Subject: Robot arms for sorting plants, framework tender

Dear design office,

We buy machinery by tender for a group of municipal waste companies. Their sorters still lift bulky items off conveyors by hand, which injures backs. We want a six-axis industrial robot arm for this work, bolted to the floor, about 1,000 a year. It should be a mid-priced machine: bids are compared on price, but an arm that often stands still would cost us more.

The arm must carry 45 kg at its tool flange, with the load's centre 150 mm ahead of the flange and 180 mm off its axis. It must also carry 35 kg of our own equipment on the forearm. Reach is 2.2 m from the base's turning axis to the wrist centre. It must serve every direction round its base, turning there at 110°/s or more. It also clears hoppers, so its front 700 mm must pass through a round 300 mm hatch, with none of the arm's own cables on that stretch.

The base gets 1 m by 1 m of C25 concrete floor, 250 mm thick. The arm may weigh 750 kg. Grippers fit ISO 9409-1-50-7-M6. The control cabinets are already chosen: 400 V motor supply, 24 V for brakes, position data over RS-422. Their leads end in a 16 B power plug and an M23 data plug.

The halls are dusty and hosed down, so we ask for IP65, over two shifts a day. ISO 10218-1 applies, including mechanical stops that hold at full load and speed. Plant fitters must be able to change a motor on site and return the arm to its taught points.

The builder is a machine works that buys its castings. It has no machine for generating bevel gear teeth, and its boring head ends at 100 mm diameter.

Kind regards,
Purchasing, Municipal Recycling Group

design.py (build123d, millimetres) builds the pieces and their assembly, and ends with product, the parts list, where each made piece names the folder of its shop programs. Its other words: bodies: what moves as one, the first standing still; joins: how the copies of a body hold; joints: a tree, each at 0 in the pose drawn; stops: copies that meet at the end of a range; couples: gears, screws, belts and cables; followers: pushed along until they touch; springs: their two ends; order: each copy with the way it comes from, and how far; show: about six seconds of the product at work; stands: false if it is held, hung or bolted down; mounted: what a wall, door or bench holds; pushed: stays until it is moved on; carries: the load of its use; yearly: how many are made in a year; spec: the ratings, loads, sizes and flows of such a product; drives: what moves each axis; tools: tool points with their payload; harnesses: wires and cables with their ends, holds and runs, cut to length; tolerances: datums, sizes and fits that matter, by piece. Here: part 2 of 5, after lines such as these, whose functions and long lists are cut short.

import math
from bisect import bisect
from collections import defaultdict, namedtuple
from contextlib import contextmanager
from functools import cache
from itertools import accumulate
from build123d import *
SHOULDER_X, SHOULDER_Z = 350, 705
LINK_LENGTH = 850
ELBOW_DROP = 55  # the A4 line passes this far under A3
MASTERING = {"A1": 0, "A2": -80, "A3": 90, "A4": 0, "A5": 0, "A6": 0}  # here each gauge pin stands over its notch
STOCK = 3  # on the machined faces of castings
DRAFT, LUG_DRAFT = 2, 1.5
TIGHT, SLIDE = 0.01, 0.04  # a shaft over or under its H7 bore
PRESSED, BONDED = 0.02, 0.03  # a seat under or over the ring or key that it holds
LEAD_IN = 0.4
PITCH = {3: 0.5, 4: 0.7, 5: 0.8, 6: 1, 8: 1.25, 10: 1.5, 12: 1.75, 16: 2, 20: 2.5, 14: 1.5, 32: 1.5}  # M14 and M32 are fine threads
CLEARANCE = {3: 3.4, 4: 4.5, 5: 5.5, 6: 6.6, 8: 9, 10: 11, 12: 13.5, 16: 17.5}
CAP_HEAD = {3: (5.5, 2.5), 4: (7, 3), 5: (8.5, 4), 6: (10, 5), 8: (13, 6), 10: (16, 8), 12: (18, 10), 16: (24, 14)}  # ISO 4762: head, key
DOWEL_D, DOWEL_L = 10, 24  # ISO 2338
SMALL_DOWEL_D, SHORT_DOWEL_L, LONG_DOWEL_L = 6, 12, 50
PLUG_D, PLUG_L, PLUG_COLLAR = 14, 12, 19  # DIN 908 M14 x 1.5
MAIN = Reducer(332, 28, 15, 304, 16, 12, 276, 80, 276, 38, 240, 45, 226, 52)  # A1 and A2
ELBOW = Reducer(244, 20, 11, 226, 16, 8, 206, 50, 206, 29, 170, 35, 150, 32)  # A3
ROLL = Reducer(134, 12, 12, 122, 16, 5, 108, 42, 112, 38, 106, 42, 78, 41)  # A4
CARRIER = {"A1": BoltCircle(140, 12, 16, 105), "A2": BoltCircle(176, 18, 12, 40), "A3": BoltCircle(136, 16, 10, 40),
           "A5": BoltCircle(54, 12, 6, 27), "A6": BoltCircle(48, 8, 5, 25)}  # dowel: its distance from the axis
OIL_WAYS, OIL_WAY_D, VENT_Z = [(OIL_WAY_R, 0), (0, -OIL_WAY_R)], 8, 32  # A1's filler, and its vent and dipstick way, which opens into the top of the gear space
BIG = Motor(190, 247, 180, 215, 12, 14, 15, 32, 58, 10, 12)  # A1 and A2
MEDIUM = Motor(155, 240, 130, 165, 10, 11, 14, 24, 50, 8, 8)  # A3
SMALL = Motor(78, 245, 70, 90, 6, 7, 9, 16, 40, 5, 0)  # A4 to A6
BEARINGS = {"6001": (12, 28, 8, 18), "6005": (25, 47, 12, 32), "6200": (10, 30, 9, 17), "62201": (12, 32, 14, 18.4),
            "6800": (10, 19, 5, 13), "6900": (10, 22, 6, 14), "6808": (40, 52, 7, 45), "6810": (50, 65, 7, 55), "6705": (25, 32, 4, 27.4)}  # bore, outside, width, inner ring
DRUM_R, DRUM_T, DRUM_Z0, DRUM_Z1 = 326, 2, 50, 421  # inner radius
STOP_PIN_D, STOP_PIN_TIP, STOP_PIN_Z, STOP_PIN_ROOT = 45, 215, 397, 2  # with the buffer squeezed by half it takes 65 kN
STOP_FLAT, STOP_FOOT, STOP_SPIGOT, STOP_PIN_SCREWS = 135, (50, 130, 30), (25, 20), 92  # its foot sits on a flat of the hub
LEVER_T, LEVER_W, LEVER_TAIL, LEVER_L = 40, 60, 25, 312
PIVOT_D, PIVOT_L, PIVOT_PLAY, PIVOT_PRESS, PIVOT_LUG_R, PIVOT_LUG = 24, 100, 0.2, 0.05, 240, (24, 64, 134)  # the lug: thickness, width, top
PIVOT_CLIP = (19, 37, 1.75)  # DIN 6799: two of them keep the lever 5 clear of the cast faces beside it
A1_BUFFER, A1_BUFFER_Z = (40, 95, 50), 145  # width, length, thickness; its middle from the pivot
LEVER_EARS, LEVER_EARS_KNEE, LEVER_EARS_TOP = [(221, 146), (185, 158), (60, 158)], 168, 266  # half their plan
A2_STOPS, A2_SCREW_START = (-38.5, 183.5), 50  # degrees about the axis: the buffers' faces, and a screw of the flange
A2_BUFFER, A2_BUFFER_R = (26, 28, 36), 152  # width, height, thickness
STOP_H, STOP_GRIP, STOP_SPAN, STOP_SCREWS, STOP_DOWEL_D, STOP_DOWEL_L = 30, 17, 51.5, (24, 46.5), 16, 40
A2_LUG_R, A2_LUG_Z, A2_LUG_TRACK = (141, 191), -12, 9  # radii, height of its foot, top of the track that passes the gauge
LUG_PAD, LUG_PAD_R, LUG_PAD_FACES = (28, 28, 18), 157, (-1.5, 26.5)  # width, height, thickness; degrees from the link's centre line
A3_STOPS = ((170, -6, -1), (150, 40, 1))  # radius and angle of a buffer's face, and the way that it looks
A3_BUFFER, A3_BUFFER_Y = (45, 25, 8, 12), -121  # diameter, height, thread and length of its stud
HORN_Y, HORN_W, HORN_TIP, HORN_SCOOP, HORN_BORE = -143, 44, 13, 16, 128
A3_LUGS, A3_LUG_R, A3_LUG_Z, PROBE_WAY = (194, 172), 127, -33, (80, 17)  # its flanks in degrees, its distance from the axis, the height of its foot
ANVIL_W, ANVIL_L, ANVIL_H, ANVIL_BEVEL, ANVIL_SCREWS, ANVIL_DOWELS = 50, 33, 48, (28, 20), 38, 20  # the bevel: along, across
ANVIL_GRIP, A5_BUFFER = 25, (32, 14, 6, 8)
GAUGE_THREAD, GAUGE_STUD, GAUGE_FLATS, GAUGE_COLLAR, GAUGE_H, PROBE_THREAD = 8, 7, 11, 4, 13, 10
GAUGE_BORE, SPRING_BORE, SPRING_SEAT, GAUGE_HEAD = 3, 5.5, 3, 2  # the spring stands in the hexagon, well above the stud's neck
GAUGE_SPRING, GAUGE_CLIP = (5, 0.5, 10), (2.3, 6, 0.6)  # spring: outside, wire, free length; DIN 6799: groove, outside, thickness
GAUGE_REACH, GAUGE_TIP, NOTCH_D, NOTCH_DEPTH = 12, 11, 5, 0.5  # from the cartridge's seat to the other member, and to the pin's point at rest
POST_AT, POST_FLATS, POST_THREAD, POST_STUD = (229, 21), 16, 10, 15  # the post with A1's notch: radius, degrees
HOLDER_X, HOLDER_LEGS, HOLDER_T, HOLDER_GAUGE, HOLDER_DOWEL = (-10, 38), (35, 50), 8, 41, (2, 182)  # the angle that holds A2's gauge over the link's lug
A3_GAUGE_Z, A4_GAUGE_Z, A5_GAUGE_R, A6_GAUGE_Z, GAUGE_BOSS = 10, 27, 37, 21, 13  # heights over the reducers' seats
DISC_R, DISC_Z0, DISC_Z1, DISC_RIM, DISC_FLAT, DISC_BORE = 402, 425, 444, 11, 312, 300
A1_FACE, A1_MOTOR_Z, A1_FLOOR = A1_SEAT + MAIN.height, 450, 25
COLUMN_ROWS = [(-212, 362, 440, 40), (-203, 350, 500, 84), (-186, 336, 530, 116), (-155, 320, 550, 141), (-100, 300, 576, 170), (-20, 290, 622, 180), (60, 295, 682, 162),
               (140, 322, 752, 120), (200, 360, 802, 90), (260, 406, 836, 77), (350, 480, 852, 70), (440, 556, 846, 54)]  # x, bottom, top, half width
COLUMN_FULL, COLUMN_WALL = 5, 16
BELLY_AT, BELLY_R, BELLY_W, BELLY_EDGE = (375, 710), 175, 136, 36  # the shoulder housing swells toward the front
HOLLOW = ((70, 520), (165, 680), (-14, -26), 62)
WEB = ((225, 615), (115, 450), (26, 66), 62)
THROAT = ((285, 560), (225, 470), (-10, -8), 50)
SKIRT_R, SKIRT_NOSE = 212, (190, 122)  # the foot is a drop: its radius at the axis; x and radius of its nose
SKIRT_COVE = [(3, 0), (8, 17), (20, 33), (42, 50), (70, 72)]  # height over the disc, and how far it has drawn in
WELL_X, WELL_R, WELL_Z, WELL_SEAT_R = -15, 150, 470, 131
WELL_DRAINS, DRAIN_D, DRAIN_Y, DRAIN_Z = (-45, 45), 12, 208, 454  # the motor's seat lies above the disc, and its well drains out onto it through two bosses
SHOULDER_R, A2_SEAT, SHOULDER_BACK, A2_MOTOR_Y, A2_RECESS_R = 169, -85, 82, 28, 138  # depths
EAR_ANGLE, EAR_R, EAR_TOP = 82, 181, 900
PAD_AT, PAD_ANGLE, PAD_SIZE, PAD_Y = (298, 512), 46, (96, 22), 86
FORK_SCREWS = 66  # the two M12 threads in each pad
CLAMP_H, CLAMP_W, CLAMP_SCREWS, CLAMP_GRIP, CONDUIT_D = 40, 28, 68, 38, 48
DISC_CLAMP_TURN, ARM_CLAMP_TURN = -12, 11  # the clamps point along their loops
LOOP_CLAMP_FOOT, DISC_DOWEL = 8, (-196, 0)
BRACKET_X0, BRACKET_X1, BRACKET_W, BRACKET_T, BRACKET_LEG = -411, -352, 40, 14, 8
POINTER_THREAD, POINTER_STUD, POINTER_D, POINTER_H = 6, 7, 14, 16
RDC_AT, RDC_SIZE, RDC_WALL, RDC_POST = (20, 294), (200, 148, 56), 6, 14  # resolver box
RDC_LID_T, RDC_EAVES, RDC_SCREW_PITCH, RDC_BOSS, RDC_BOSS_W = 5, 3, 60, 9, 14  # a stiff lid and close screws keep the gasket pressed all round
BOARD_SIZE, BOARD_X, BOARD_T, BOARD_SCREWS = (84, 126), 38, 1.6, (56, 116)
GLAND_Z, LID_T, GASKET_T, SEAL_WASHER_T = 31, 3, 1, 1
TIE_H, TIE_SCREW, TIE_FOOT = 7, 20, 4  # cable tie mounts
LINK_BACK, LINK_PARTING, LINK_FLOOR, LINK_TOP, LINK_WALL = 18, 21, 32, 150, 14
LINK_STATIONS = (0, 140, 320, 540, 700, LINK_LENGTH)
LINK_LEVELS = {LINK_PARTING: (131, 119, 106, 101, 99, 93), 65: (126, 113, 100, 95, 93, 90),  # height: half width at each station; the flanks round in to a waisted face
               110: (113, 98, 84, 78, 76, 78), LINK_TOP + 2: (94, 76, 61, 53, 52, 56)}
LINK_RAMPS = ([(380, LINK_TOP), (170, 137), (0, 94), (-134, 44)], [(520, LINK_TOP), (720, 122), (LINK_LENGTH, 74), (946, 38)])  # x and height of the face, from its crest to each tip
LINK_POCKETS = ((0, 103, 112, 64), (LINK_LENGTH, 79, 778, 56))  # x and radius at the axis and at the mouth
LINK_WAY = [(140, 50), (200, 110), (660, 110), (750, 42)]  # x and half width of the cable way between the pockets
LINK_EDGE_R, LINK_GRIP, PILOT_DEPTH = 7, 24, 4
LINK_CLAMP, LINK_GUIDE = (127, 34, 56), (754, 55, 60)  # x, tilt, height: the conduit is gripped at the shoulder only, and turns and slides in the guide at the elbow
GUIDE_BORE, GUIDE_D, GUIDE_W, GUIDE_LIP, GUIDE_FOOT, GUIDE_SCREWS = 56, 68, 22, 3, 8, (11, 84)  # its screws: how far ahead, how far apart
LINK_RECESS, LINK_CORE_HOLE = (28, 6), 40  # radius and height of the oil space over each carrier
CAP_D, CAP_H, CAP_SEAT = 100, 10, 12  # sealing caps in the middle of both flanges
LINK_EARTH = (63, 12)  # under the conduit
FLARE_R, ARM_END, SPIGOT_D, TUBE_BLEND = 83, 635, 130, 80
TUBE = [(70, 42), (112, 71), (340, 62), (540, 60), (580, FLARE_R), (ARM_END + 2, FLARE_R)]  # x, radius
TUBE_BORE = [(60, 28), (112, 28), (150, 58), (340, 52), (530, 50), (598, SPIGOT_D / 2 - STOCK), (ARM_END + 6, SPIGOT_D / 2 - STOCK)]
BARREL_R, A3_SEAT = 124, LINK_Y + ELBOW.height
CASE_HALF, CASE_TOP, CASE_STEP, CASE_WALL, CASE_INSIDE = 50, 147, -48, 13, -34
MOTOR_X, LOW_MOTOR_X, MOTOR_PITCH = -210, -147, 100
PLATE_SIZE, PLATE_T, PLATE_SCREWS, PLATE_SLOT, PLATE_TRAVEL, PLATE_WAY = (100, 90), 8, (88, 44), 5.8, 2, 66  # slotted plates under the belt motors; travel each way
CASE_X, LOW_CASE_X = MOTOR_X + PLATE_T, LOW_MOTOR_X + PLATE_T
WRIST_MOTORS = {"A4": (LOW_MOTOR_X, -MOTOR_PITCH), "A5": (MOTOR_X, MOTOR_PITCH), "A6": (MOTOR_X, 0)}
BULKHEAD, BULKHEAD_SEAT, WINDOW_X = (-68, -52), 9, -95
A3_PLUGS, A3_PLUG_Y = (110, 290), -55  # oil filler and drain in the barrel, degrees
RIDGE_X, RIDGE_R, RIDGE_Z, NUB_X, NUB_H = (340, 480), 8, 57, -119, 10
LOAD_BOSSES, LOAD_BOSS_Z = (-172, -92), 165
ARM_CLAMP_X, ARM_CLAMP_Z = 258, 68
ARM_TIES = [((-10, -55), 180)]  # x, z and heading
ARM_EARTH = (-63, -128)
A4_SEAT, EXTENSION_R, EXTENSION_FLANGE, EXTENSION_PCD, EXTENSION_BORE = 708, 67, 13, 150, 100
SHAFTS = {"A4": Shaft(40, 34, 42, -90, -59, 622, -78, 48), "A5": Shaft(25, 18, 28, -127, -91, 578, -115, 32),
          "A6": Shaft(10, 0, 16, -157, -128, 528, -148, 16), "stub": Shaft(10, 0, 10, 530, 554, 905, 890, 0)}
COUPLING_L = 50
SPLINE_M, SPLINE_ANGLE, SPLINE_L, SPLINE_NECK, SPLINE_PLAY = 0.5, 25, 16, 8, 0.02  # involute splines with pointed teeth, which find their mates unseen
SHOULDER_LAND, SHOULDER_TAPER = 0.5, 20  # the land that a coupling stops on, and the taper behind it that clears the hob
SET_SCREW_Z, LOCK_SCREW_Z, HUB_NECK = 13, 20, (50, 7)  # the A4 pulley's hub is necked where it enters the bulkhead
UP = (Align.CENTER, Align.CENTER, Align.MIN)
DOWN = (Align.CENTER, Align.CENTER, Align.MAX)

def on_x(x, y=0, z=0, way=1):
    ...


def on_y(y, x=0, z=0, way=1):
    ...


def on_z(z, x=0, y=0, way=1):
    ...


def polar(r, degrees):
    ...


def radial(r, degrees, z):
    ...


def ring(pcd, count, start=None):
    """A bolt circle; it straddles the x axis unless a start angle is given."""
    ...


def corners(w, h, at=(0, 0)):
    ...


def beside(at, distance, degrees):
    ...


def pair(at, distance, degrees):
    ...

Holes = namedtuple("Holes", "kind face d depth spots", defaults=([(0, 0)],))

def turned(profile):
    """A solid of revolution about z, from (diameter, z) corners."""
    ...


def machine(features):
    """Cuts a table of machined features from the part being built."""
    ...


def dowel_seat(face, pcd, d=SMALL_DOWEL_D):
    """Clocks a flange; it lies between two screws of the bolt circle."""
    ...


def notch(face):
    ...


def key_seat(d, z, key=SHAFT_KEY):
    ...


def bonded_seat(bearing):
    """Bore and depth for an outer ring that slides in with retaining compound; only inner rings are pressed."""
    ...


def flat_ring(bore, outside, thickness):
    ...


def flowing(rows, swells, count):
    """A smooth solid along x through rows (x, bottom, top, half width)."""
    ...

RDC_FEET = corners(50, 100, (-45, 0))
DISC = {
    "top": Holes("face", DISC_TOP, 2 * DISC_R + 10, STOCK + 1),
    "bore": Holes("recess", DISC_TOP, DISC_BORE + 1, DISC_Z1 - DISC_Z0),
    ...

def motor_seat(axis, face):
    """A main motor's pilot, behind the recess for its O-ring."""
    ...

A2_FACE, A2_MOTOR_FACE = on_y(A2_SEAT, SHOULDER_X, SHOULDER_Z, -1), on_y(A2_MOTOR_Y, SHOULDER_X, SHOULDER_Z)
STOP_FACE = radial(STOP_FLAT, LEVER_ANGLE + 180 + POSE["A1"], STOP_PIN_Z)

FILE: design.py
COLUMN = {
    "hub face": Holes("face", on_z(A1_FACE - PILOT_DEPTH, way=-1), DISC_BORE + 20, 8),
    "A1 pilot": Holes("seat", on_z(A1_FACE - PILOT_DEPTH, way=-1), MAIN.out, PILOT_DEPTH),
    "A1 dowel": Holes("ream", on_z(A1_FACE, way=-1), DOWEL_D, 14, [(-CARRIER["A1"].dowel, 0)]),
    "A1 seal seat": Holes("seat", on_z(A1_FACE, way=-1), 72, 8.5),
    "A1 shaft way": Holes("recess", on_z(A1_FACE, way=-1), 60, A1_FLOOR + STOCK + 1),
    "A1 carrier screws": Holes("through", on_z(A1_FACE, way=-1), CLEARANCE[16], A1_FLOOR + STOCK, ring(*CARRIER["A1"][:2])),
    "disc screws": Holes("tap", on_z(DISC_Z1, way=-1), 8, 12, DISC["column screws"].spots),
    "disc dowel": Holes("ream", on_z(DISC_Z1, way=-1), DOWEL_D - PRESSED, DOWEL_L / 2 + 0.5, [DISC_DOWEL]),
    "A1 motor face": Holes("face", on_z(A1_MOTOR_Z), 2 * WELL_SEAT_R - 6, STOCK + 1),
    "A1 screw pocket": Holes("recess", on_z(A1_MOTOR_Z), BIG.pilot - 2, A1_MOTOR_Z - A1_FACE - A1_FLOOR),
    **motor_seat("A1", on_z(A1_MOTOR_Z)),
    "A1 motor screws": Holes("tap", on_z(A1_MOTOR_Z), BIG.screw, 24, ring(BIG.pcd, 4)),
    "A1 oil plugs": Holes("tap", on_z(A1_MOTOR_Z), PLUG_D, PLUG_L + 3, OIL_WAYS),
    "A1 oil ways": Holes("through", on_z(A1_MOTOR_Z), OIL_WAY_D, A1_MOTOR_Z - A1_FACE, OIL_WAYS),
    "A2 reducer face": Holes("face", A2_FACE, 2 * SHOULDER_R + 6, STOCK + 1),
    "ear face": Holes("face", A2_FACE, 130, STOCK + 1, [polar(SHOULDER_R, EAR_ANGLE)]),
    "datum on the ear": Holes("face", on_z(EAR_TOP, SHOULDER_X + 25), (110, 240), 10),
    "A2 reducer seat": Holes("sealed seat", A2_FACE, MAIN.body, MAIN.depth + 1),
    "A2 reducer screws": Holes("tap", A2_FACE, MAIN.screw, 28, ring(MAIN.pcd, MAIN.count, A2_SCREW_START)),
    "holder screw": Holes("tap", A2_FACE, 10, 20, [polar(EAR_R, EAR_ANGLE)]),
    "holder dowel": Holes("ream", A2_FACE, SMALL_DOWEL_D - PRESSED, SHORT_DOWEL_L / 2 + 0.5, [HOLDER_DOWEL]),
    "A2 motor face": Holes("face", A2_MOTOR_FACE, 2 * A2_RECESS_R - 16, STOCK + 1),
    **motor_seat("A2", A2_MOTOR_FACE),
    "A2 seal seat": Holes("seat", A2_MOTOR_FACE.offset(-5), 72, 10),
    "A2 shaft way": Holes("recess", A2_MOTOR_FACE, 60, 32),
    "A2 motor screws": Holes("tap", A2_MOTOR_FACE, BIG.screw, 18, ring(BIG.pcd, 4)),
    "A2 oil plugs": Holes("tap through", A2_MOTOR_FACE, PLUG_D, 30, ring(230, 2, 90)),
    "stop pin flat": Holes("face", STOP_FACE, (STOP_FOOT[0] + 4, DISC_BORE), 20),
    "stop pin": Holes("ream", STOP_FACE, STOP_SPIGOT[0], STOP_SPIGOT[1] + 2),
    "stop pin screws": Holes("tap", STOP_FACE, 16, 29, pair((0, 0), STOP_PIN_SCREWS, 90)),
    "well drains": Holes("pointed", on_y(DRAIN_Y, 0, DRAIN_Z), DRAIN_D, DRAIN_Y - WELL_SEAT_R + 5 * STOCK, [(x, 0) for x in WELL_DRAINS]),
    **{f"{side} fork pocket screws": Holes("tap", on_y(way * PAD_Y, *PAD_AT, way), 12, 16, pair((0, 0), FORK_SCREWS, -way * PAD_ANGLE)) for side, way in (("near", -1), ("far", 1))},
}


@cache
def column_skin():
    """The column from outside; below the disc's top it runs on, to be trimmed."""
    face, floor, bore = -A2_SEAT + STOCK, -A2_SEAT - MAIN.depth - 4, MAIN.body / 2 - STOCK
    axial = Plane((SHOULDER_X, 0, SHOULDER_Z), x_dir=(0, 0, 1), z_dir=(1, 0, 0))  # radius, then toward the link
    with BuildPart() as column:
        add(flowing(COLUMN_ROWS, (HOLLOW, WEB, THROAT), 44))
        with BuildSketch(axial.shift_origin((SHOULDER_X, 0, BELLY_AT[1])).offset(BELLY_AT[0] - SHOULDER_X)):
            with BuildLine():
                for side in (BELLY_W / 2, -BELLY_W / 2):
                    FilletPolyline((BELLY_R, 0), (BELLY_R - 3, side), (0, side), radius=BELLY_EDGE)
                Line((0, side), (0, -side))
            make_face()
        revolve(axis=Axis((BELLY_AT[0], 0, BELLY_AT[1]), (0, 1, 0)))
        coves = [pocket_outline(DISC_Z1 + z, 0, SKIRT_R - inset, SKIRT_NOSE[0], SKIRT_NOSE[1] - inset) for z, inset in SKIRT_COVE]
        loft(coves)  # the foot flows out into the disc
        extrude(coves[0], amount=DISC_Z1 + SKIRT_COVE[0][0] - DISC_Z0, dir=(0, 0, -1))
        with Locations([on_y(DRAIN_Y, x, DRAIN_Z, -1) for x in WELL_DRAINS]):
            Cone(DRAIN_D, DRAIN_D + 3, 60, align=UP)
        with BuildSketch(axial):  # shoulder housing
            with BuildLine():
                Polyline((0, -SHOULDER_BACK), (0, face), (SHOULDER_R, face), (SHOULDER_R + 3, 0))
                FilletPolyline((SHOULDER_R + 3, 0), (SHOULDER_R, -SHOULDER_BACK), (0, -SHOULDER_BACK), radius=8)
            make_face()
        revolve(axis=Axis(A2_FACE.origin, (0, 1, 0)))
        with BuildSketch(on_y(0, SHOULDER_X, SHOULDER_Z, -1)):  # ear for the gauge's holder
            with Locations(polar(EAR_R - 12, EAR_ANGLE)):
                Trapezoid(112, 62, 70, rotation=EAR_ANGLE - 90)
            fillet(vertices(), 16)
        ear = column.pending_faces[0]
        extrude(amount=face, taper=DRAFT)
        extrude(ear, amount=-20, taper=20)
        for way in (1, -1):  # pads for the fork-lift pockets by which the robot is moved
            with BuildSketch(on_y(way * PAD_Y, *PAD_AT, way)):
                SlotOverall(*PAD_SIZE, rotation=-way * PAD_ANGLE)
            extrude(amount=-30, taper=-25)
        for r, mouth, bottom in ((bore, face, floor), (A2_RECESS_R, -SHOULDER_BACK - 20, -A2_MOTOR_Y - STOCK)):  # rooms for reducer and motor
            with BuildSketch(axial):
                with BuildLine():
                    FilletPolyline((r, mouth), (r - 3, bottom), (0, bottom), radius=2.5)
                    Polyline((0, bottom), (0, mouth), (r, mouth))
                make_face()
            revolve(axis=Axis(A2_FACE.origin, (0, 1, 0)), mode=Mode.SUBTRACT)
        with Locations(A2_FACE.offset(STOCK)):  # the cheek falls back round the reducer
            Cone(SHOULDER_R + 4, SHOULDER_R + 76, 90, align=UP, mode=Mode.SUBTRACT)
    return column.part


@cache
def column_room():
    """The motor well and the hollow neck."""
    w = COLUMN_WALL
    rows = [(x, z0 + 1.4 * w, z1 - 1.4 * w, half - 1.1 * w) for x, z0, z1, half in COLUMN_ROWS[5:-1]]
    well = turned([(0, A1_FACE + A1_FLOOR + STOCK), (BIG.pilot - 2 * STOCK, A1_FACE + A1_FLOOR + STOCK), (BIG.pilot - 2 * STOCK, A1_MOTOR_Z + STOCK),
                   (2 * WELL_SEAT_R, A1_MOTOR_Z + STOCK), (2 * WELL_SEAT_R, WELL_Z + 10), (0, WELL_Z + 10)])
    with BuildPart() as room:
        add(flowing(rows, (HOLLOW, WEB, THROAT), 26))
        with Locations((0, 0, DISC_Z1 + w + 4)):
            Box(1200, 600, 400, align=DOWN, mode=Mode.SUBTRACT)
        with Locations(A2_FACE):
            Cylinder(SHOULDER_R - 6, 600, mode=Mode.SUBTRACT)
        with Locations((WELL_X, 0, WELL_Z)):
            Cylinder(WELL_R, 350, align=UP)
        add(well)
    return room.part


def make_column():
    low = A1_FACE - PILOT_DEPTH
    hub = turned([(0, low), (DISC_BORE, low), (DISC_BORE, DISC_Z1 + 5), (0, DISC_Z1 + 5)])
    with BuildPart() as column:
        add(column_skin())
        with Locations((0, 0, DISC_Z1)):
            Box(1200, 600, 400, align=DOWN, mode=Mode.SUBTRACT)
        add(hub)
        add(column_room(), mode=Mode.SUBTRACT)
        machine(COLUMN)
    return column.part


BRACKET = {
    "screws": Holes("through", on_z(DISC_Z1 + BRACKET_T), CLEARANCE[6], BRACKET_T, DISC["bracket screws"].spots),
    "pointer": Holes("tap through", on_x(BRACKET_X0, 0, DISC_Z0 + 8, -1), POINTER_THREAD, BRACKET_LEG),
}


def make_gauge_bracket():
    top, inner, low = DISC_Z1 + BRACKET_T, BRACKET_X0 + BRACKET_LEG, DISC_Z0 - 2
    with BuildPart() as bracket:
        with BuildSketch(Plane.XZ):
            Polygon((BRACKET_X0, low), (inner, low), (inner, DISC_Z1), (BRACKET_X1, DISC_Z1), (BRACKET_X1, top), (BRACKET_X0, top), align=None)
        extrude(amount=BRACKET_W / 2, both=True)
        machine(BRACKET)
    return bracket.part


def stud(d, length):
    """A threaded end under z = 0, from its chamfer to its relief."""
    root, relief = round(d - 1.4 * PITCH[d], 1), 2 if d < 10 else 2.5
    return [(root, -length), (d, (d - root) / 2 - length), (d, -relief), (root, -relief), (root, 0)]


POINTER = [(POINTER_D, 0), (POINTER_D, POINTER_H / 4), (POINTER_D / 4, POINTER_H)]


def make_gauge_pointer():
    """Shows the column's heading while A1 is brought near its mastering position."""
    return turned([(0, -POINTER_STUD), *stud(POINTER_THREAD, POINTER_STUD), *POINTER, (0, POINTER_H)])


# Mastering gauges
PROBE_END = [(d, GAUGE_COLLAR - z) for d, z in stud(PROBE_THREAD, GAUGE_H - GAUGE_COLLAR)]
CLIP_GROOVE = GAUGE_CLIP[2] + 0.05
GAUGE_PIN = [(0.4, -GAUGE_TIP), (GAUGE_BORE - SLIDE, 1.3 - GAUGE_TIP), (GAUGE_BORE - SLIDE, GAUGE_H - GAUGE_HEAD), (SPRING_BORE - 0.1, GAUGE_H - GAUGE_HEAD), (SPRING_BORE - 0.1, GAUGE_H)]
GAUGE_STROKE = round(GAUGE_REACH - GAUGE_TIP + NOTCH_DEPTH + 0.3 * (NOTCH_D - GAUGE_PIN[0][0]), 2)


def hexagon(flats, height):
    with BuildSketch() as outline:
        RegularPolygon(flats / 2, 6, major_radius=False)
    extrude(outline.sketch, amount=height)


def make_gauge_cartridge():
    with BuildPart() as cartridge:
        hexagon(GAUGE_FLATS, GAUGE_COLLAR)
        add(turned([(0, -GAUGE_STUD), *stud(GAUGE_THREAD, GAUGE_STUD), *PROBE_END[::-1], (0, GAUGE_H)]))
        with Locations((0, 0, GAUGE_H)):
            CounterBoreHole(GAUGE_BORE / 2, SPRING_BORE / 2, GAUGE_H - SPRING_SEAT)
    return cartridge.part


def make_gauge_pin():
    with BuildPart() as pin:
        add(turned([(0, -GAUGE_TIP), *GAUGE_PIN, (0, GAUGE_H)]))
        with Locations((0, 0, -GAUGE_STUD - GAUGE_CLIP[2])):
            add(flat_ring(*GAUGE_CLIP[:2], CLIP_GROOVE), mode=Mode.SUBTRACT)
    return pin.part


def make_gauge_spring():
    outside, wire, _ = GAUGE_SPRING
    return flat_ring(outside - 2 * wire, outside, GAUGE_H - GAUGE_HEAD - SPRING_SEAT)


def e_clip(groove, outside, thickness):
    with BuildPart() as clip:
        add(flat_ring(groove, outside, thickness))
        Box(outside, 0.85 * groove, thickness, align=(Align.MAX, Align.CENTER, Align.MIN), mode=Mode.SUBTRACT)
    return clip.part


POST_H = DRUM_Z1 - LEVER_EARS_TOP


def make_notch_post():
    with BuildPart() as post:
        hexagon(POST_FLATS, POST_H)
        add(turned([(0, -POST_STUD), *stud(POST_THREAD, POST_STUD), (0, 0)]))
        machine({"notch": notch(on_z(POST_H))})
    return post.part


HOLDER_TOP = EAR_TOP - SHOULDER_Z + HOLDER_T  # about A2, from the face of the ear
HOLDER = {
    "screw": Holes("through", on_z(HOLDER_T), CLEARANCE[10], HOLDER_T, COLUMN["holder screw"].spots),
    "dowel": Holes("ream", on_z(HOLDER_T), SMALL_DOWEL_D, HOLDER_T + 1, [HOLDER_DOWEL]),
    "A2 gauge": Holes("tap through", on_y(HOLDER_TOP, 0, HOLDER_GAUGE), GAUGE_THREAD, HOLDER_T),
}


def make_gauge_holder():
    with BuildPart() as holder:
        with BuildSketch(on_x(HOLDER_X[0], HOLDER_TOP)):
            Rectangle(HOLDER_LEGS[0], HOLDER_T, align=(Align.MAX, Align.MIN))
            Rectangle(HOLDER_T, HOLDER_LEGS[1], align=(Align.MAX, Align.MIN))
        extrude(amount=HOLDER_X[1] - HOLDER_X[0])
        machine(HOLDER)
    return holder.part


# End stops
STOP_PIN_L, STOP_PIN_GRIP = STOP_PIN_TIP - STOP_FLAT, STOP_FOOT[2] - 16
STOP_PIN_NOSE = [(STOP_PIN_D - 2, STOP_PIN_L), (STOP_PIN_D, STOP_PIN_L - 1), (STOP_PIN_D, STOP_FOOT[2] + 3 * STOP_PIN_ROOT), (STOP_PIN_D + 2 * STOP_PIN_ROOT, STOP_FOOT[2])]
STOP_PIN_TAIL = [(STOP_SPIGOT[0] - 2, -STOP_SPIGOT[1]), (STOP_SPIGOT[0] - SLIDE, 1 - STOP_SPIGOT[1]), (STOP_SPIGOT[0] - SLIDE, 0)]
STOP_PIN = {"heads": Holes("recess", on_z(STOP_FOOT[2]), 26, STOP_FOOT[2] - STOP_PIN_GRIP, COLUMN["stop pin screws"].spots),
            "screws": Holes("through", on_z(STOP_PIN_GRIP), CLEARANCE[16], STOP_PIN_GRIP, COLUMN["stop pin screws"].spots)}
LEVER = {"pivot": Holes("through", on_x(LEVER_T / 2), PIVOT_D + PIVOT_PLAY, LEVER_T)}
PIVOT = [(PIVOT_D - 1, PIVOT_L / 2), (PIVOT_D + PIVOT_PRESS, PIVOT_L / 2 - 2), (PIVOT_D + PIVOT_PRESS, -PIVOT_L / 2)]
PIVOT_GROOVE = PIVOT_CLIP[2] + 0.05
PIVOT_GROOVES = (LEVER_T / 2 + 0.3, -LEVER_T / 2 - 0.3 - PIVOT_GROOVE)


def make_stop_pin():
    with BuildPart() as pin:
        Box(*STOP_FOOT, align=UP)
        add(turned([(0, STOP_PIN_L), *STOP_PIN_NOSE, *STOP_PIN_TAIL[::-1], (0, -STOP_SPIGOT[1])]))
        machine(STOP_PIN)
    return pin.part


def make_lever_pivot():
    with BuildPart() as pivot:
        add(turned([(0, PIVOT_L / 2), *PIVOT, (0, -PIVOT_L / 2)]))
        groove = flat_ring(*PIVOT_CLIP[:2], PIVOT_GROOVE)
        with Locations([(0, 0, z) for z in PIVOT_GROOVES]):
            add(groove, mode=Mode.SUBTRACT)
    return pivot.part


def make_stop_lever():
    with BuildPart() as lever:
        with Locations((0, 0, -LEVER_TAIL)):
            Box(LEVER_T, LEVER_W, LEVER_TAIL + LEVER_L, align=UP)
        machine(LEVER)
    return lever.part


BUFFER_CORNER = 2


def buffer_block(width, height, thickness):
    with BuildPart() as pad:
        with BuildSketch():
            RectangleRounded(width, height, BUFFER_CORNER)
        extrude(amount=thickness)
    return pad.part


def make_lever_buffer():
    return buffer_block(*A1_BUFFER)


def make_buffer_pad():
    return buffer_block(*A2_BUFFER)


def make_lug_pad():
    return buffer_block(*LUG_PAD)


def stop_holes(way):
    spots = [polar(MAIN.pcd / 2, way * a) for a in STOP_SCREWS]
    return {"heads": Holes("recess", on_z(STOP_H), 20, STOP_H - STOP_GRIP, spots), "screws": Holes("through", on_z(STOP_GRIP), CLEARANCE[MAIN.screw], STOP_GRIP, spots),
            "dowel": Holes("ream", on_z(STOP_H), STOP_DOWEL_D, STOP_H + 1, [polar(MAIN.pcd / 2, way * sum(STOP_SCREWS) / 2)])}


def stop_outline(way):
    """About A2, with the buffer's face on the x axis; the block lies along the reducer's collar, anticlockwise (1) or clockwise (-1)."""
    inner, outer, seat = MAIN.collar / 2 + 0.1, SHOULDER_R, A2_BUFFER[2]
    start, heel = ((math.sqrt(r ** 2 - seat ** 2), way * seat) for r in (inner, outer))
    with BuildSketch() as outline:
        with BuildLine():
            Line(start, heel)
            RadiusArc(heel, polar(outer, way * STOP_SPAN), -way * outer)
            Line(polar(outer, way * STOP_SPAN), polar(inner, way * STOP_SPAN))
            RadiusArc(polar(inner, way * STOP_SPAN), start, way * inner)
        make_face()
    return outline.sketch


def stop_block(way):
    with BuildPart() as block:
        extrude(stop_outline(way), amount=STOP_H, dir=(0, 0, 1))
        machine(stop_holes(way))
    return block.part


def make_stop_block():
    return stop_block(-1)


def make_rear_stop_block():
    return stop_block(1)


ANVIL = {  # x from the end of the gear case
    "screws": Holes("through", on_x(ANVIL_L), CLEARANCE[6], ANVIL_L, pair((0, 0), ANVIL_SCREWS, 0)),
    "heads": Holes("recess", on_x(ANVIL_L), 16, ANVIL_L - ANVIL_GRIP, pair((0, 0), ANVIL_SCREWS + 4, 0)),
    "dowels": Holes("ream", on_x(0, way=-1), SMALL_DOWEL_D, SHORT_DOWEL_L / 2 + 1, pair((0, 0), ANVIL_DOWELS, 0)),
    **{f"{side} buffer": Holes("tap", Plane((ANVIL_L - ANVIL_BEVEL[0] / 2, 0, way * (ANVIL_H - ANVIL_BEVEL[1]) / 2), z_dir=(ANVIL_BEVEL[1], 0, way * ANVIL_BEVEL[0])), A5_BUFFER[2], A5_BUFFER[3] + 2) for side, way in (("upper", 1), ("lower", -1))},
}


def make_stop_anvil():
    with BuildPart() as anvil:
        with BuildSketch(Plane.XZ):
            upper = [(0, ANVIL_H / 2), (ANVIL_L - ANVIL_BEVEL[0], ANVIL_H / 2), (ANVIL_L, ANVIL_H / 2 - ANVIL_BEVEL[1])]
            Polygon(*((x, -z) for x, z in upper), *upper[::-1], align=None)
        extrude(amount=ANVIL_W / 2, both=True)
        machine(ANVIL)
    return anvil.part


# Resolver box
def rdc_sides(inset):
    return corners(RDC_SCREW_PITCH, RDC_SIZE[1] - 2 * inset) + corners(RDC_SIZE[0] - 2 * inset, RDC_SCREW_PITCH)


RDC_LID_SCREWS = corners(RDC_SIZE[0] - 16, RDC_SIZE[1] - 16) + rdc_sides(RDC_BOSS / 2)
RDC = {
    "rim": Holes("face", on_z(RDC_SIZE[2]), (RDC_SIZE[0] + 30, RDC_SIZE[1] + 30), STOCK),
    "lid screws": Holes("tap", on_z(RDC_SIZE[2]), 4, 12.5, RDC_LID_SCREWS),
    "posts": Holes("face", on_z(RDC_POST), 10, STOCK, corners(*BOARD_SCREWS, (BOARD_X, 0))),
    "board screws": Holes("tap", on_z(RDC_POST), 3, 8, corners(*BOARD_SCREWS, (BOARD_X, 0))),
    "foot seats": Holes("face", on_z(RDC_WALL - 1), 12, STOCK, RDC_FEET),
    "feet": Holes("through", on_z(RDC_WALL - 1), CLEARANCE[5], RDC_WALL + 1, RDC_FEET),
    "sole": Holes("face", on_z(0, way=-1), (RDC_SIZE[0] + 30, RDC_SIZE[1] + 30), STOCK),
    "gland seat": Holes("face", on_x(2 - RDC_SIZE[0] / 2, 0, GLAND_Z, -1), 44, STOCK),
    "gland": Holes("tap through", on_x(2 - RDC_SIZE[0] / 2, 0, GLAND_Z, -1), 32, RDC_WALL + 1),
}


def rdc_opening(z):
    """The inside of the rim, round the bosses of the lid's screws."""
    length, width, _ = RDC_SIZE
    with BuildSketch(on_z(z)) as opening:
        Rectangle(length - 2 * RDC_WALL, width - 2 * RDC_WALL)
        with Locations(corners(length - 6, width - 6)):
            RectangleRounded(24, 24, 6, mode=Mode.SUBTRACT)
        with Locations(rdc_sides(RDC_BOSS - RDC_BOSS_W / 2)):
            RectangleRounded(RDC_BOSS_W, RDC_BOSS_W, 4, mode=Mode.SUBTRACT)
    return opening.sketch

def rdc_casting():
    length, width, height = RDC_SIZE
    with BuildPart() as box:
        with BuildSketch(on_z(height + 2)):
            RectangleRounded(length, width, 8)
        extrude(amount=-height - 4, taper=1.5)
        extrude(rdc_opening(height + 2), amount=RDC_WALL - height - 2, taper=1.5, mode=Mode.SUBTRACT)
        with Locations([(*spot, RDC_WALL - 1) for spot in RDC["posts"].spots]):
            Cone(6, 4.5, RDC_POST + 3 - RDC_WALL, align=UP)
    return box.part


def make_resolver_box():
    with BuildPart() as box:
        add(rdc_casting())
        machine(RDC)
    return box.part


def rdc_plate(thickness, eaves=0, opening=False):
    with BuildPart() as plate:
        with BuildSketch():
            RectangleRounded(RDC_SIZE[0] + 2 * eaves, RDC_SIZE[1] + 2 * eaves, 8 + eaves)
            if opening:
                add(rdc_opening(0), mode=Mode.SUBTRACT)
            with Locations(RDC_LID_SCREWS):
                Circle(CLEARANCE[4] / 2, mode=Mode.SUBTRACT)
        extrude(amount=thickness)
    return plate.part


def make_resolver_box_lid():
    return rdc_plate(RDC_LID_T, RDC_EAVES)


def make_resolver_box_gasket():
    return rdc_plate(GASKET_T, opening=True)


def make_resolver_board():
    with BuildPart() as board:
        with BuildSketch():
            Rectangle(*BOARD_SIZE)
            with Locations(corners(*BOARD_SCREWS)):
                Circle(1.6, mode=Mode.SUBTRACT)
        extrude(amount=BOARD_T)
    return board.part


# ================================================================ Link arm
LINK = {}
for axis, x, unit in (("A2", 0, MAIN), ("A3", LINK_LENGTH, ELBOW)):
    bolts = CARRIER[axis]
    LINK |= {
        f"{axis} boss": Holes("face", on_z(-PILOT_DEPTH, x, way=-1), unit.out + 30, STOCK + 1),
        f"{axis} pilot": Holes("seat", on_z(-PILOT_DEPTH, x, way=-1), unit.out, PILOT_DEPTH),
        f"{axis} dowel": Holes("ream", on_z(0, x, way=-1), DOWEL_D, 14, [(-bolts.dowel, 0)]),
        f"{axis} screws": Holes("through", on_z(0, x, way=-1), CLEARANCE[bolts.screw], LINK_FLOOR, ring(*bolts[:2])),
        f"{axis} screw seats": Holes("recess", on_z(LINK_FLOOR, x), CAP_HEAD[bolts.screw][0] + 3, LINK_FLOOR - LINK_GRIP, ring(*bolts[:2])),
        f"{axis} cap seat": Holes("seat", on_z(LINK_FLOOR, x), CAP_D, CAP_SEAT),
    }
A3_GAUGE_X = LINK_LENGTH - ELBOW.flange / 2 - GAUGE_REACH
LINK |= {
    "clamp screws": Holes("tap", on_z(LINK_FLOOR), 6, 14, pair((LINK_CLAMP[0], 0), CLAMP_SCREWS, 90)),
    "guide screws": Holes("tap", on_z(LINK_FLOOR), 6, 14, pair((LINK_GUIDE[0] + GUIDE_SCREWS[0], 0), GUIDE_SCREWS[1], 90)),
    "earth screws": Holes("tap", on_z(LINK_FLOOR, *LINK_EARTH), 5, 13),
    "A2 notch": notch(radial(A2_LUG_R[1], 90 + MASTERING["A2"], HOLDER_GAUGE - MAIN.height)),
    "A3 gauge": Holes("tap through", on_x(A3_GAUGE_X, 0, A3_GAUGE_Z - ELBOW.height, -1), GAUGE_THREAD, GAUGE_STUD + 1),
}
A3_GAUGE_SEAT = on_z(A3_GAUGE_Z - ELBOW.height + 9, A3_GAUGE_X - 6, 0, -1), 14, 12  # a milled slot: its floor, length between centres, width


def link_outline(z, halves, inset=0):
    """Two round ends joined by hollow flanks."""
    side = [(x, half - inset) for x, half in zip(LINK_STATIONS, halves)]
    shoulder, elbow = side[0][1], side[-1][1]
    with BuildSketch(on_z(z)) as outline:
        with BuildLine():
            ThreePointArc((0, shoulder), (-shoulder, 0), (0, -shoulder))
            Spline([(x, -y) for x, y in side], tangents=((1, 0), (1, 0)))
            ThreePointArc((LINK_LENGTH, -elbow), (LINK_LENGTH + elbow, 0), (LINK_LENGTH, elbow))
            Spline(side[::-1], tangents=((-1, 0), (-1, 0)))
        make_face()
    return outline.sketch


def link_side(drop=0):
    """The link from its side: the outer face falls away toward both joints."""
    near, far = ([(x, z - drop) for x, z in ramp] for ramp in LINK_RAMPS)
    with BuildSketch(Plane.XZ) as side:
        with BuildLine():
            for ramp, way in ((near, -1), (far, 1)):
                Spline(ramp, tangents=((way, 0), Vector(ramp[-1]) - Vector(ramp[-2])))
            Line(near[0], far[0])
            Polyline(far[-1], (far[-1][0], 0), (near[-1][0], 0), near[-1])
        make_face()
    return side.sketch


def pocket_outline(z, x0, r0, x1, r1):
    """A drop: two circles and their tangents."""
    (x0, r0), (x1, r1) = sorted([(x0, r0), (x1, r1)])
    angle = math.degrees(math.acos((r0 - r1) / (x1 - x0)))
    p, q = beside((x0, 0), r0, angle), beside((x1, 0), r1, angle)
    with BuildSketch(on_z(z)) as outline:
        with BuildLine():
            ThreePointArc(p, (x0 - r0, 0), (p[0], -p[1]))
            Line((p[0], -p[1]), (q[0], -q[1]))
            ThreePointArc((q[0], -q[1]), (x1 + r1, 0), q)
            Line(q, p)
        make_face()
    return outline.sketch


@cache
def link_skin():
    plan = LINK_LEVELS[LINK_PARTING]
    with BuildPart() as link:
        loft([link_outline(z, halves) for z, halves in LINK_LEVELS.items()])
        extrude(link_side(), amount=200, both=True, mode=Mode.INTERSECT)
        fillet([edge for edge in link.edges() if min(v.Z for v in edge.vertices()) > LINK_PARTING + 1], LINK_EDGE_R)
        loft([link_outline(LINK_BACK, plan, 3), link_outline(LINK_PARTING, plan)], ruled=True)
        for x, r in ((0, plan[0]), (LINK_LENGTH, plan[-1])):  # flange bosses
            with Locations((x, 0, -PILOT_DEPTH - STOCK)):
                Cone(r - 2.5, r - 1.5, LINK_PARTING + PILOT_DEPTH + STOCK, align=UP)
                Cone(LINK_RECESS[0] + 2, LINK_RECESS[0], LINK_RECESS[1] + PILOT_DEPTH + STOCK, align=UP, mode=Mode.SUBTRACT)
                Cone(LINK_CORE_HOLE / 2 + 1, LINK_CORE_HOLE / 2, LINK_PARTING + PILOT_DEPTH + STOCK, align=UP, mode=Mode.SUBTRACT)
        with BuildSketch(on_z(A2_LUG_Z)):  # A2's stop lug; its pads' faces point at the axis
            flanks = [[beside(polar(r, angle), LUG_PAD[2], angle + way * 90) for r in (A2_LUG_R[0], A2_LUG_R[1] + STOCK)] for angle, way in zip(LUG_PAD_FACES, (1, -1))]
            Polygon(*flanks[0], *flanks[1][::-1], align=None)
            fillet(vertices(), 2)
        extrude(amount=LINK_BACK + 3 - A2_LUG_Z, taper=-LUG_DRAFT)
        with BuildSketch(on_z(A3_LUG_Z, LINK_LENGTH)):  # A3's stop lug
            heels = [polar(-A3_LUG_R / math.cos(math.radians(angle)), angle) for angle in A3_LUGS]
            toes = [polar(r + A3_BUFFER[0] / 2, angle) for (r, _, _), angle in zip(A3_STOPS, A3_LUGS)]
            Polygon(*heels, *toes[::-1], align=None)
            fillet(vertices(), 2)
        extrude(amount=LINK_BACK + 3 - A3_LUG_Z, taper=-LUG_DRAFT)
        with BuildSketch(on_z(A3_GAUGE_SEAT[0].origin.Z + 1, A3_GAUGE_X - 2 * STOCK, way=-1)):  # way through it for the gauge's probe
            RectangleRounded(*PROBE_WAY, 3, align=(Align.MAX, Align.CENTER))
        extrude(amount=-A3_LUG_Z, taper=-DRAFT, mode=Mode.SUBTRACT)
        with Locations([(*spot, 8) for spot in (*LINK["clamp screws"].spots, *LINK["guide screws"].spots)]):  # bosses under the screws in the floor
            Cone(8, 10, LINK_BACK - 6, align=UP)
    return link.part


@cache
def link_room():
    """The two pockets and the cable way between them."""
    with BuildPart() as room:
        loft([link_outline(max(z, LINK_FLOOR - 2), halves, LINK_WALL + z / 100) for z, halves in LINK_LEVELS.items()])
        extrude(link_side(LINK_WALL), amount=200, both=True, mode=Mode.INTERSECT)
        with BuildSketch(Plane.XY):
            Polygon(*((x, -y) for x, y in LINK_WAY), *LINK_WAY[::-1], align=None)
        extrude(amount=LINK_TOP, mode=Mode.INTERSECT)
        for pocket in LINK_POCKETS:
            extrude(pocket_outline(LINK_FLOOR, *pocket), amount=LINK_TOP, dir=(0, 0, 1))
            with Locations((pocket[0], 0, LINK_FLOOR)):
                Cylinder(CAP_D / 2 - STOCK, CAP_SEAT - STOCK, align=DOWN)
                Cylinder(LINK_CORE_HOLE / 2, LINK_FLOOR - LINK_PARTING, align=DOWN)
    return room.part


def make_link_arm():
    with BuildPart() as link:
        add(link_skin())
        add(link_room(), mode=Mode.SUBTRACT)
        with BuildSketch(A3_GAUGE_SEAT[0]):
            SlotCenterToCenter(*A3_GAUGE_SEAT[1:], rotation=90)
        extrude(amount=20, mode=Mode.SUBTRACT)
        with BuildSketch(on_z(A2_LUG_TRACK)):  # the lug's end is milled true to A2
            Circle(A2_LUG_R[1] + 10)
            Circle(A2_LUG_R[1], mode=Mode.SUBTRACT)
        extrude(amount=A2_LUG_Z - A2_LUG_TRACK, mode=Mode.SUBTRACT)
        machine(LINK)
    return link.part


# ================================================================ Forearm
A3_FACE, A3_MOTOR_FACE = on_y(A3_SEAT, 0, ELBOW_DROP, -1), on_y(CASE_HALF, 0, ELBOW_DROP)
FAR_FACE = Plane((0, CASE_HALF, 0), x_dir=(1, 0, 0), z_dir=(0, 1, 0))  # its second coordinate is -z
BELT_COVER_SCREWS = [(CASE_X + 7, -140), (-142, -140), (WINDOW_X + 7, -140), (WINDOW_X + 7, -50), (WINDOW_X + 7, 50), (WINDOW_X + 7, 140),
                     (LOW_CASE_X + 7, 140), (LOW_CASE_X + 7, 42), (CASE_X + 7, 42), (CASE_X + 7, -50)]
A3_MOTOR_SCREWS = Holes("tap", A3_MOTOR_FACE, MEDIUM.screw, 22, ring(MEDIUM.pcd, 4))
HORN_TOP = on_y(HORN_Y, 0, ELBOW_DROP, -1)
PLATE_FACES = {axis: on_x(x + PLATE_T, 0, z, -1) for axis, (x, z) in WRIST_MOTORS.items() if axis != "A6"}


def horn_face(r, angle, way):
    """The seat of a buffer on the drafted flank of its horn."""
    return Plane(HORN_TOP.location * Rot(0, 0, angle) * Pos(r, -way * A3_BUFFER[1]) * Rot(way * (LUG_DRAFT - 90), 0, 0) * Pos(0, way * (A3_BUFFER_Y - HORN_Y)))


FOREARM = {
    "reducer face": Holes("face", A3_FACE, 2 * BARREL_R + 6, STOCK + 1),
    "reducer seat": Holes("sealed seat", A3_FACE, ELBOW.body, ELBOW.depth + 1),
    "reducer screws": Holes("tap", A3_FACE, ELBOW.screw, 23, ring(ELBOW.pcd, ELBOW.count)),
    "reducer dowel": dowel_seat(A3_FACE, ELBOW.pcd),
    "seal seat": Holes("seat", A3_FACE.offset(-ELBOW.depth - 1), 47, 7.5),
    "shaft way": Holes("recess", A3_FACE.offset(-ELBOW.depth - 1), 36, 12),
    **{f"buffer {k}": Holes("tap", horn_face(*stop), A3_BUFFER[2], A3_BUFFER[3] + 2) for k, stop in enumerate(A3_STOPS, 1)},
    **{f"oil plug {a}": Holes("tap through", Plane(A3_FACE.location * radial(BARREL_R - 0.5, a, A3_SEAT - A3_PLUG_Y).location), PLUG_D, BARREL_R - ELBOW.body / 2) for a in A3_PLUGS},
    "far face": Holes("face", Plane((-77, CASE_HALF, 15), x_dir=(0, 0, 1), z_dir=(0, 1, 0)), (340, 324), 2 * STOCK),
    "A3 motor pilot": Holes("seat", A3_MOTOR_FACE, MEDIUM.pilot, 5),
    "front A3 motor screws": A3_MOTOR_SCREWS._replace(spots=A3_MOTOR_SCREWS.spots[::3]),
    "rear A3 motor screws": A3_MOTOR_SCREWS._replace(depth=18.5, spots=A3_MOTOR_SCREWS.spots[1:3]),  # blind: the lower one ends over the bulkhead's bearing seat
    "cover screws": Holes("tap", FAR_FACE, 4, 10, BELT_COVER_SCREWS),
    "tie screws": Holes("tap", FAR_FACE, 5, 12, [beside((x, -z), TIE_SCREW, a + 90) for (x, z), a in ARM_TIES]),
    "earth screws": Holes("tap", FAR_FACE, 5, 13, [(ARM_EARTH[0], -ARM_EARTH[1])]),
    "upper motor face": Holes("face", on_x(MOTOR_X, 0, 0, -1), (130, 120), STOCK + 3),
    "upper plate face": Holes("face", on_x(CASE_X, 0, MOTOR_PITCH + 7, -1), (130, 110), PLATE_T + STOCK + 3),
    "lower plate face": Holes("face", on_x(LOW_CASE_X, 0, -MOTOR_PITCH - 7, -1), (130, 110), STOCK + 5),
    **{f"{axis} pulley way": Holes("recess", face, PLATE_WAY, CASE_WALL + 1) for axis, face in PLATE_FACES.items()},
    **{f"{axis} plate screws": Holes("tap", face, 5, CASE_WALL + 2, corners(*PLATE_SCREWS)) for axis, face in PLATE_FACES.items()},
    "A6 motor pilot": Holes("seat", on_x(MOTOR_X, way=-1), SMALL.pilot, PILOT_DEPTH + 2),
    "rear bearing seat": Holes("seat", on_x(MOTOR_X + PILOT_DEPTH + 2, way=-1), bonded_seat("6810")[0], PLATE_T + CASE_WALL - PILOT_DEPTH - 1),
    "A6 motor screws": Holes("tap", on_x(MOTOR_X, way=-1), SMALL.screw, 14, ring(SMALL.pcd, 4)),
    "driver hole": Holes("through", FAR_FACE, 5, CASE_HALF - 34, [(SHAFTS["A4"].shoulder - BEARINGS["6808"][2] - LOCK_SCREW_Z, 0)]),  # to the A4 pulley's set screw; the gasket covers it
    "bearing seat": Holes("recess", on_x(BULKHEAD[0], way=-1), BEARINGS["6808"][1] + BONDED, BULKHEAD_SEAT),
    "shaft passage": Holes("recess", on_x(BULKHEAD[0], way=-1), 48, BULKHEAD[1] - BULKHEAD[0] + 1),
    "front face": Holes("face", on_x(ARM_END), 2 * FLARE_R + 10, STOCK + 3),
    "spigot seat": Holes("seat", on_x(ARM_END), SPIGOT_D, 6),
    "extension screws": Holes("tap", on_x(ARM_END), 6, 18, ring(EXTENSION_PCD, 20)),
    "extension dowel": dowel_seat(on_x(ARM_END), EXTENSION_PCD),
    "load bosses": Holes("face", on_z(LOAD_BOSS_Z), 36, STOCK + 2, [(x, 0) for x in LOAD_BOSSES]),
    "load threads": Holes("tap", on_z(LOAD_BOSS_Z), 10, 18, [(x, 0) for x in LOAD_BOSSES]),
    "clamp pad": Holes("face", on_z(ARM_CLAMP_Z, ARM_CLAMP_X + 20), (144, 70), STOCK + 2),
    "clamp screws": Holes("tap through", on_z(ARM_CLAMP_Z, ARM_CLAMP_X), 6, 16, pair((0, 0), CLAMP_SCREWS, ARM_CLAMP_TURN)),
    "spare thread": Holes("tap through", on_z(ARM_CLAMP_Z, ARM_CLAMP_X + 68), 8, 17),  # for the holder of a user's cables; a screw closes it
}


def case_outline(y, grow, front, radius, pad=False):
    """The stepped outline of the belt case, seen along y; grow is measured from its machined outside. The A6 motor has a pad in place of a plate."""
    back, low, top, step = CASE_X - grow, LOW_CASE_X - grow, CASE_TOP + min(grow, 0), CASE_STEP - min(grow, 0)
    rear = [(back, 62), (back - PLATE_T, 46), (back - PLATE_T, step)] if pad else [(back, step)]
    with BuildSketch(on_y(y, way=-1)) as outline:
        Polygon((back, top), *rear, (low, step), (low, -top), (front, -top), (front, top), align=None)
        fillet(vertices(), radius)
    return outline.sketch


def horned_ear():
    """Carries A3's two buffers; it stands clear of the reducer's face."""
    horns = [[beside(polar(r + u, angle), A3_BUFFER[1] + v, angle - way * 90) for u, v in ((BARREL_R - 20 - r, 0), (HORN_W / 2, 0), (HORN_W / 2, HORN_TIP))] for r, angle, way in A3_STOPS]
    with BuildPart() as ear:
        with BuildSketch(HORN_TOP):
            with BuildLine():
                Polyline(*horns[1][::-1], *horns[0])
                SagittaArc(horns[0][-1], horns[1][-1], HORN_SCOOP)
            make_face()
            fillet(vertices(), 2)
        extrude(amount=HORN_Y, taper=-LUG_DRAFT)
        with Locations(HORN_TOP):
            Cone(HORN_BORE, HORN_BORE + 1.5, A3_SEAT - STOCK - HORN_Y, align=DOWN, mode=Mode.SUBTRACT)
    return ear.part


@cache
def forearm_skin():
    face, floor, bore = -A3_SEAT + STOCK, -A3_SEAT - ELBOW.depth + 2, ELBOW.body / 2 - STOCK
    elbow = on_y(0, 0, ELBOW_DROP, -1)
    barrel = turned([(0, face), (2 * BARREL_R - 4, face), (2 * BARREL_R + 2, 0), (2 * BARREL_R - 6, -CASE_HALF - STOCK), (0, -CASE_HALF - STOCK)])
    with BuildPart() as arm:
        extrude(case_outline(0, STOCK + 1, BULKHEAD[1], 8, pad=True), amount=CASE_HALF, taper=1.2)
        fillet(arm.faces().sort_by(Axis.Y)[0].edges(), 6)
        extrude(case_outline(0, STOCK + 1, BULKHEAD[1], 8, pad=True), amount=-CASE_HALF - STOCK, taper=1.2)
        with Locations(elbow):
            add(barrel)
        with BuildSketch(Plane.XZ):  # the tube and its flared front flange
            with BuildLine():
                FilletPolyline(*TUBE, radius=TUBE_BLEND)
                Polyline(TUBE[-1], (TUBE[-1][0], 0), (TUBE[0][0], 0), TUBE[0])
            make_face()
        revolve(axis=Axis.X)
        add(horned_ear())
        with Locations(on_x(RIDGE_X[0], 0, RIDGE_Z)):  # ridge along the top of the tube
            add(turned([(0, 0), (2 * RIDGE_R, 0), (2 * RIDGE_R, RIDGE_X[1] - RIDGE_X[0]), (4, RIDGE_X[1] - RIDGE_X[0] + 30), (0, RIDGE_X[1] - RIDGE_X[0] + 30)]))
        with Locations(on_z(2 - CASE_TOP, NUB_X, way=-1)):  # nub under the belt case
            Cone(9, 6, NUB_H + 2, align=UP)
        with Locations([(x, 0, CASE_TOP - 6) for x in LOAD_BOSSES]):  # for a load carried on the forearm
            Cone(18, 15, LOAD_BOSS_Z + STOCK - CASE_TOP + 6, align=UP)
        with BuildSketch(on_z(ARM_CLAMP_Z + STOCK, ARM_CLAMP_X + 20)):
            SlotOverall(136, 40)
        extrude(amount=-18, taper=-12)
        with Locations(elbow.offset(floor)):  # room for the reducer
            Cone(bore - 2, bore, face - floor + 1, align=UP, mode=Mode.SUBTRACT)
    return arm.part


@cache
def belt_room():
    with BuildPart() as room:
        extrude(case_outline(CASE_INSIDE, -CASE_WALL, BULKHEAD[0], 5), amount=CASE_INSIDE - 36)
        extrude(case_outline(0, -CASE_WALL, WINDOW_X, 5), amount=-CASE_HALF - STOCK)
    return room.part


@cache
def tube_room():
    with BuildPart() as room:
        with BuildSketch(on_y(CASE_INSIDE, 0, ELBOW_DROP)):
            Circle(BARREL_R - 14)
            with Locations((BULKHEAD[1], 0)):
                Rectangle(100, 300, align=(Align.MAX, Align.CENTER), mode=Mode.SUBTRACT)
        extrude(amount=CASE_HALF - 18 - CASE_INSIDE)
        fillet(room.edges(), 5)
        with Locations(on_y(0, 0, ELBOW_DROP)):
            Cylinder(44, CASE_HALF + STOCK, align=UP)
        with BuildSketch(Plane.XZ):
            with BuildLine():
                FilletPolyline(*TUBE_BORE, radius=15)
                Polyline(TUBE_BORE[-1], (TUBE_BORE[-1][0], 0), (TUBE_BORE[0][0], 0), TUBE_BORE[0])
            make_face()
        revolve(axis=Axis.X)
    return room.part


def make_forearm():
    with BuildPart() as arm:
        add(forearm_skin())
        add(belt_room(), mode=Mode.SUBTRACT)
        add(tube_room(), mode=Mode.SUBTRACT)
        machine(FOREARM)
    return arm.part


MOTOR_PLATE = {"motor screws": Holes("tap through", on_z(PLATE_T), SMALL.screw, PLATE_T, ring(SMALL.pcd, 4))}


def motor_plate_blank():
    with BuildPart() as plate:
        with BuildSketch():
            RectangleRounded(*PLATE_SIZE, 5)
            Circle(SMALL.pilot / 2 + 0.1, mode=Mode.SUBTRACT)
            with Locations(corners(*PLATE_SCREWS)):
                SlotCenterToCenter(2 * PLATE_TRAVEL, PLATE_SLOT, rotation=90, mode=Mode.SUBTRACT)
        extrude(amount=PLATE_T)
    return plate.part


def make_motor_plate():
    """Slides on its four screws: inward to take the belt, outward to tension it."""
    with BuildPart() as plate:
        add(motor_plate_blank())
        machine(MOTOR_PLATE)
    return plate.part


def belt_plate(thickness, opening=False):
    with BuildPart() as plate:
        extrude(FAR_FACE.to_local_coords(case_outline(CASE_HALF, -1, WINDOW_X + CASE_WALL, 6)), amount=thickness, dir=(0, 0, 1))
        if opening:
            extrude(FAR_FACE.to_local_coords(case_outline(CASE_HALF, -CASE_WALL, WINDOW_X, 5)), amount=thickness, dir=(0, 0, 1), mode=Mode.SUBTRACT)
        with Locations(BELT_COVER_SCREWS):
            Hole(CLEARANCE[4] / 2)
    return plate.part


def make_belt_cover():
    return belt_plate(LID_T)


def make_belt_cover_gasket():
    return belt_plate(GASKET_T, opening=True)


EXTENSION_L = A4_SEAT - ARM_END
EXTENSION_OUTSIDE = [(SPIGOT_D - SLIDE - 1, -5), (SPIGOT_D - SLIDE, -4.5), (SPIGOT_D - SLIDE, 0), (2 * FLARE_R - 1, 0), (2 * FLARE_R, 0.5), (2 * FLARE_R, EXTENSION_FLANGE - 1),
                     (2 * FLARE_R - 2, EXTENSION_FLANGE), (2 * EXTENSION_R + 4, EXTENSION_FLANGE), (2 * EXTENSION_R + 2, EXTENSION_FLANGE + 1), (2 * EXTENSION_R, EXTENSION_L - 0.5), (2 * EXTENSION_R - 1, EXTENSION_L)]
EXTENSION_INSIDE = [(ROLL.body + 2, EXTENSION_L), (ROLL.body, EXTENSION_L - 2), (ROLL.body, EXTENSION_L - ROLL.depth - 2), (EXTENSION_BORE, EXTENSION_L - ROLL.depth - 2), (EXTENSION_BORE, -5)]
EXTENSION = {
    "flange screws": Holes("through", on_z(EXTENSION_FLANGE), CLEARANCE[6], EXTENSION_FLANGE, ring(EXTENSION_PCD, 20)),
    "reducer screws": Holes("tap", on_z(EXTENSION_L), ROLL.screw, 15, ring(ROLL.pcd, ROLL.count)),
    "flange dowel": Holes("ream", on_z(0, way=-1), SMALL_DOWEL_D, SHORT_DOWEL_L / 2 + 1, FOREARM["extension dowel"].spots),
    "reducer dowel": dowel_seat(on_z(EXTENSION_L), ROLL.pcd),
}


def make_extension():
    with BuildPart() as extension:
        add(turned(EXTENSION_OUTSIDE + EXTENSION_INSIDE))
        machine(EXTENSION)
    return extension.part


# ================================================================ Drive shafts, couplings and pulleys
def spline_teeth(d):
    return round(d / SPLINE_M) - 3


def spline_outline(d, low, high, play=0):
    """The corners of the teeth for a journal d, from `low` to `high` modules about their pitch circle."""
    teeth = spline_teeth(d)
    pitch = SPLINE_M * teeth / 2
    involute = lambda r: math.tan(a := math.acos(min(pitch * math.cos(math.radians(SPLINE_ANGLE)) / r, 1))) - a
    flank = [(r, math.degrees((math.pi * SPLINE_M / 2 - play) / (2 * pitch) + involute(pitch) - involute(r))) for r in (pitch + low * SPLINE_M, pitch, pitch + high * SPLINE_M)]
    return [polar(r, 360 * k / teeth + way * a) for k in range(teeth) for way in (-1, 1) for r, a in flank[::-way]]


def spline_blank(d, end, way):
    """From a shaft's end inward: the point, the teeth's tips, and the neck that the hob runs out in."""
    tip, neck = d - SPLINE_M, d - 6 * SPLINE_M
    return [(size, end + way * z) for size, z in ((neck, 0), (tip, 2), (tip, SPLINE_L), (neck, SPLINE_L), (neck, SPLINE_L + SPLINE_NECK))]


def cut_spline(d, end, way):
    with BuildSketch(on_z(end)) as gaps:
        Circle(d / 2 + 1)
        Polygon(*spline_outline(d, -1.25, 1.05, SPLINE_PLAY), align=None, mode=Mode.SUBTRACT)
    extrude(gaps.sketch, amount=way * SPLINE_L, mode=Mode.SUBTRACT)


def spline_shoulder(shaft, outside):
    land, z = shaft.d + 2 * SHOULDER_LAND, shaft.x1 - SPLINE_L - SPLINE_NECK
    return [(land, z), (outside, z - (outside - land) / 2 / math.tan(math.radians(SHOULDER_TAPER)))]


def drive_shaft(shaft):
    """A keyed journal behind its shoulder, and a spline in front."""
    front = spline_blank(shaft.d, shaft.x1, -1) + spline_shoulder(shaft, shaft.body)
    with BuildPart() as bar:
        add(turned([(shaft.bore, shaft.x0), (shaft.d - 1, shaft.x0), (shaft.d + TIGHT, shaft.x0 + 0.5), (shaft.d + TIGHT, shaft.shoulder), (shaft.body, shaft.shoulder),
                    *front[::-1], (shaft.bore, shaft.x1)]))
        key_seat(shaft.d, shaft.key)
        cut_spline(shaft.d, shaft.x1, -1)
    return bar.part


def make_outer_shaft():
    return drive_shaft(SHAFTS["A4"])


def make_middle_shaft():
    return drive_shaft(SHAFTS["A5"])


def make_inner_shaft():
    return drive_shaft(SHAFTS["A6"])


def make_wrist_inner_shaft():
    shaft = SHAFTS["stub"]
    with BuildPart() as bar:
        add(turned([(0, shaft.x0), *spline_blank(shaft.d, shaft.x0, 1), (shaft.d - SPLINE_M, shaft.shoulder), (shaft.d + TIGHT, shaft.shoulder + 1),
                    (shaft.d + TIGHT, shaft.x1 - 0.25), (shaft.d - 0.5, shaft.x1), (0, shaft.x1)]))
        key_seat(shaft.d, shaft.key)
        cut_spline(shaft.d, shaft.x0, 1)
    return bar.part


def spline_bore(d):
    """The bore before broaching, and the broach's outline."""
    return d - 4 * SPLINE_M, spline_outline(d, -0.55, 1.2)


def coupling(shaft):
    """Splined right through, with a funnel at each end; it is bonded onto the long shaft, against its shoulder."""
    (bore, teeth), mouth, c = spline_bore(shaft.d), shaft.d, LEAD_IN
    with BuildPart() as sleeve:
        add(turned([(mouth, 0), (shaft.sleeve - 2 * c, 0), (shaft.sleeve, c), (shaft.sleeve, COUPLING_L - c), (shaft.sleeve - 2 * c, COUPLING_L), (mouth, COUPLING_L), (bore, COUPLING_L - 1), (bore, 1)]))
        with BuildSketch():
            Polygon(*teeth, align=None)
        extrude(amount=COUPLING_L, mode=Mode.SUBTRACT)
    return sleeve.part


def make_outer_coupling():
    return coupling(SHAFTS["A4"])


def make_middle_coupling():
    return coupling(SHAFTS["A5"])


def make_inner_coupling():
    return coupling(SHAFTS["A6"])
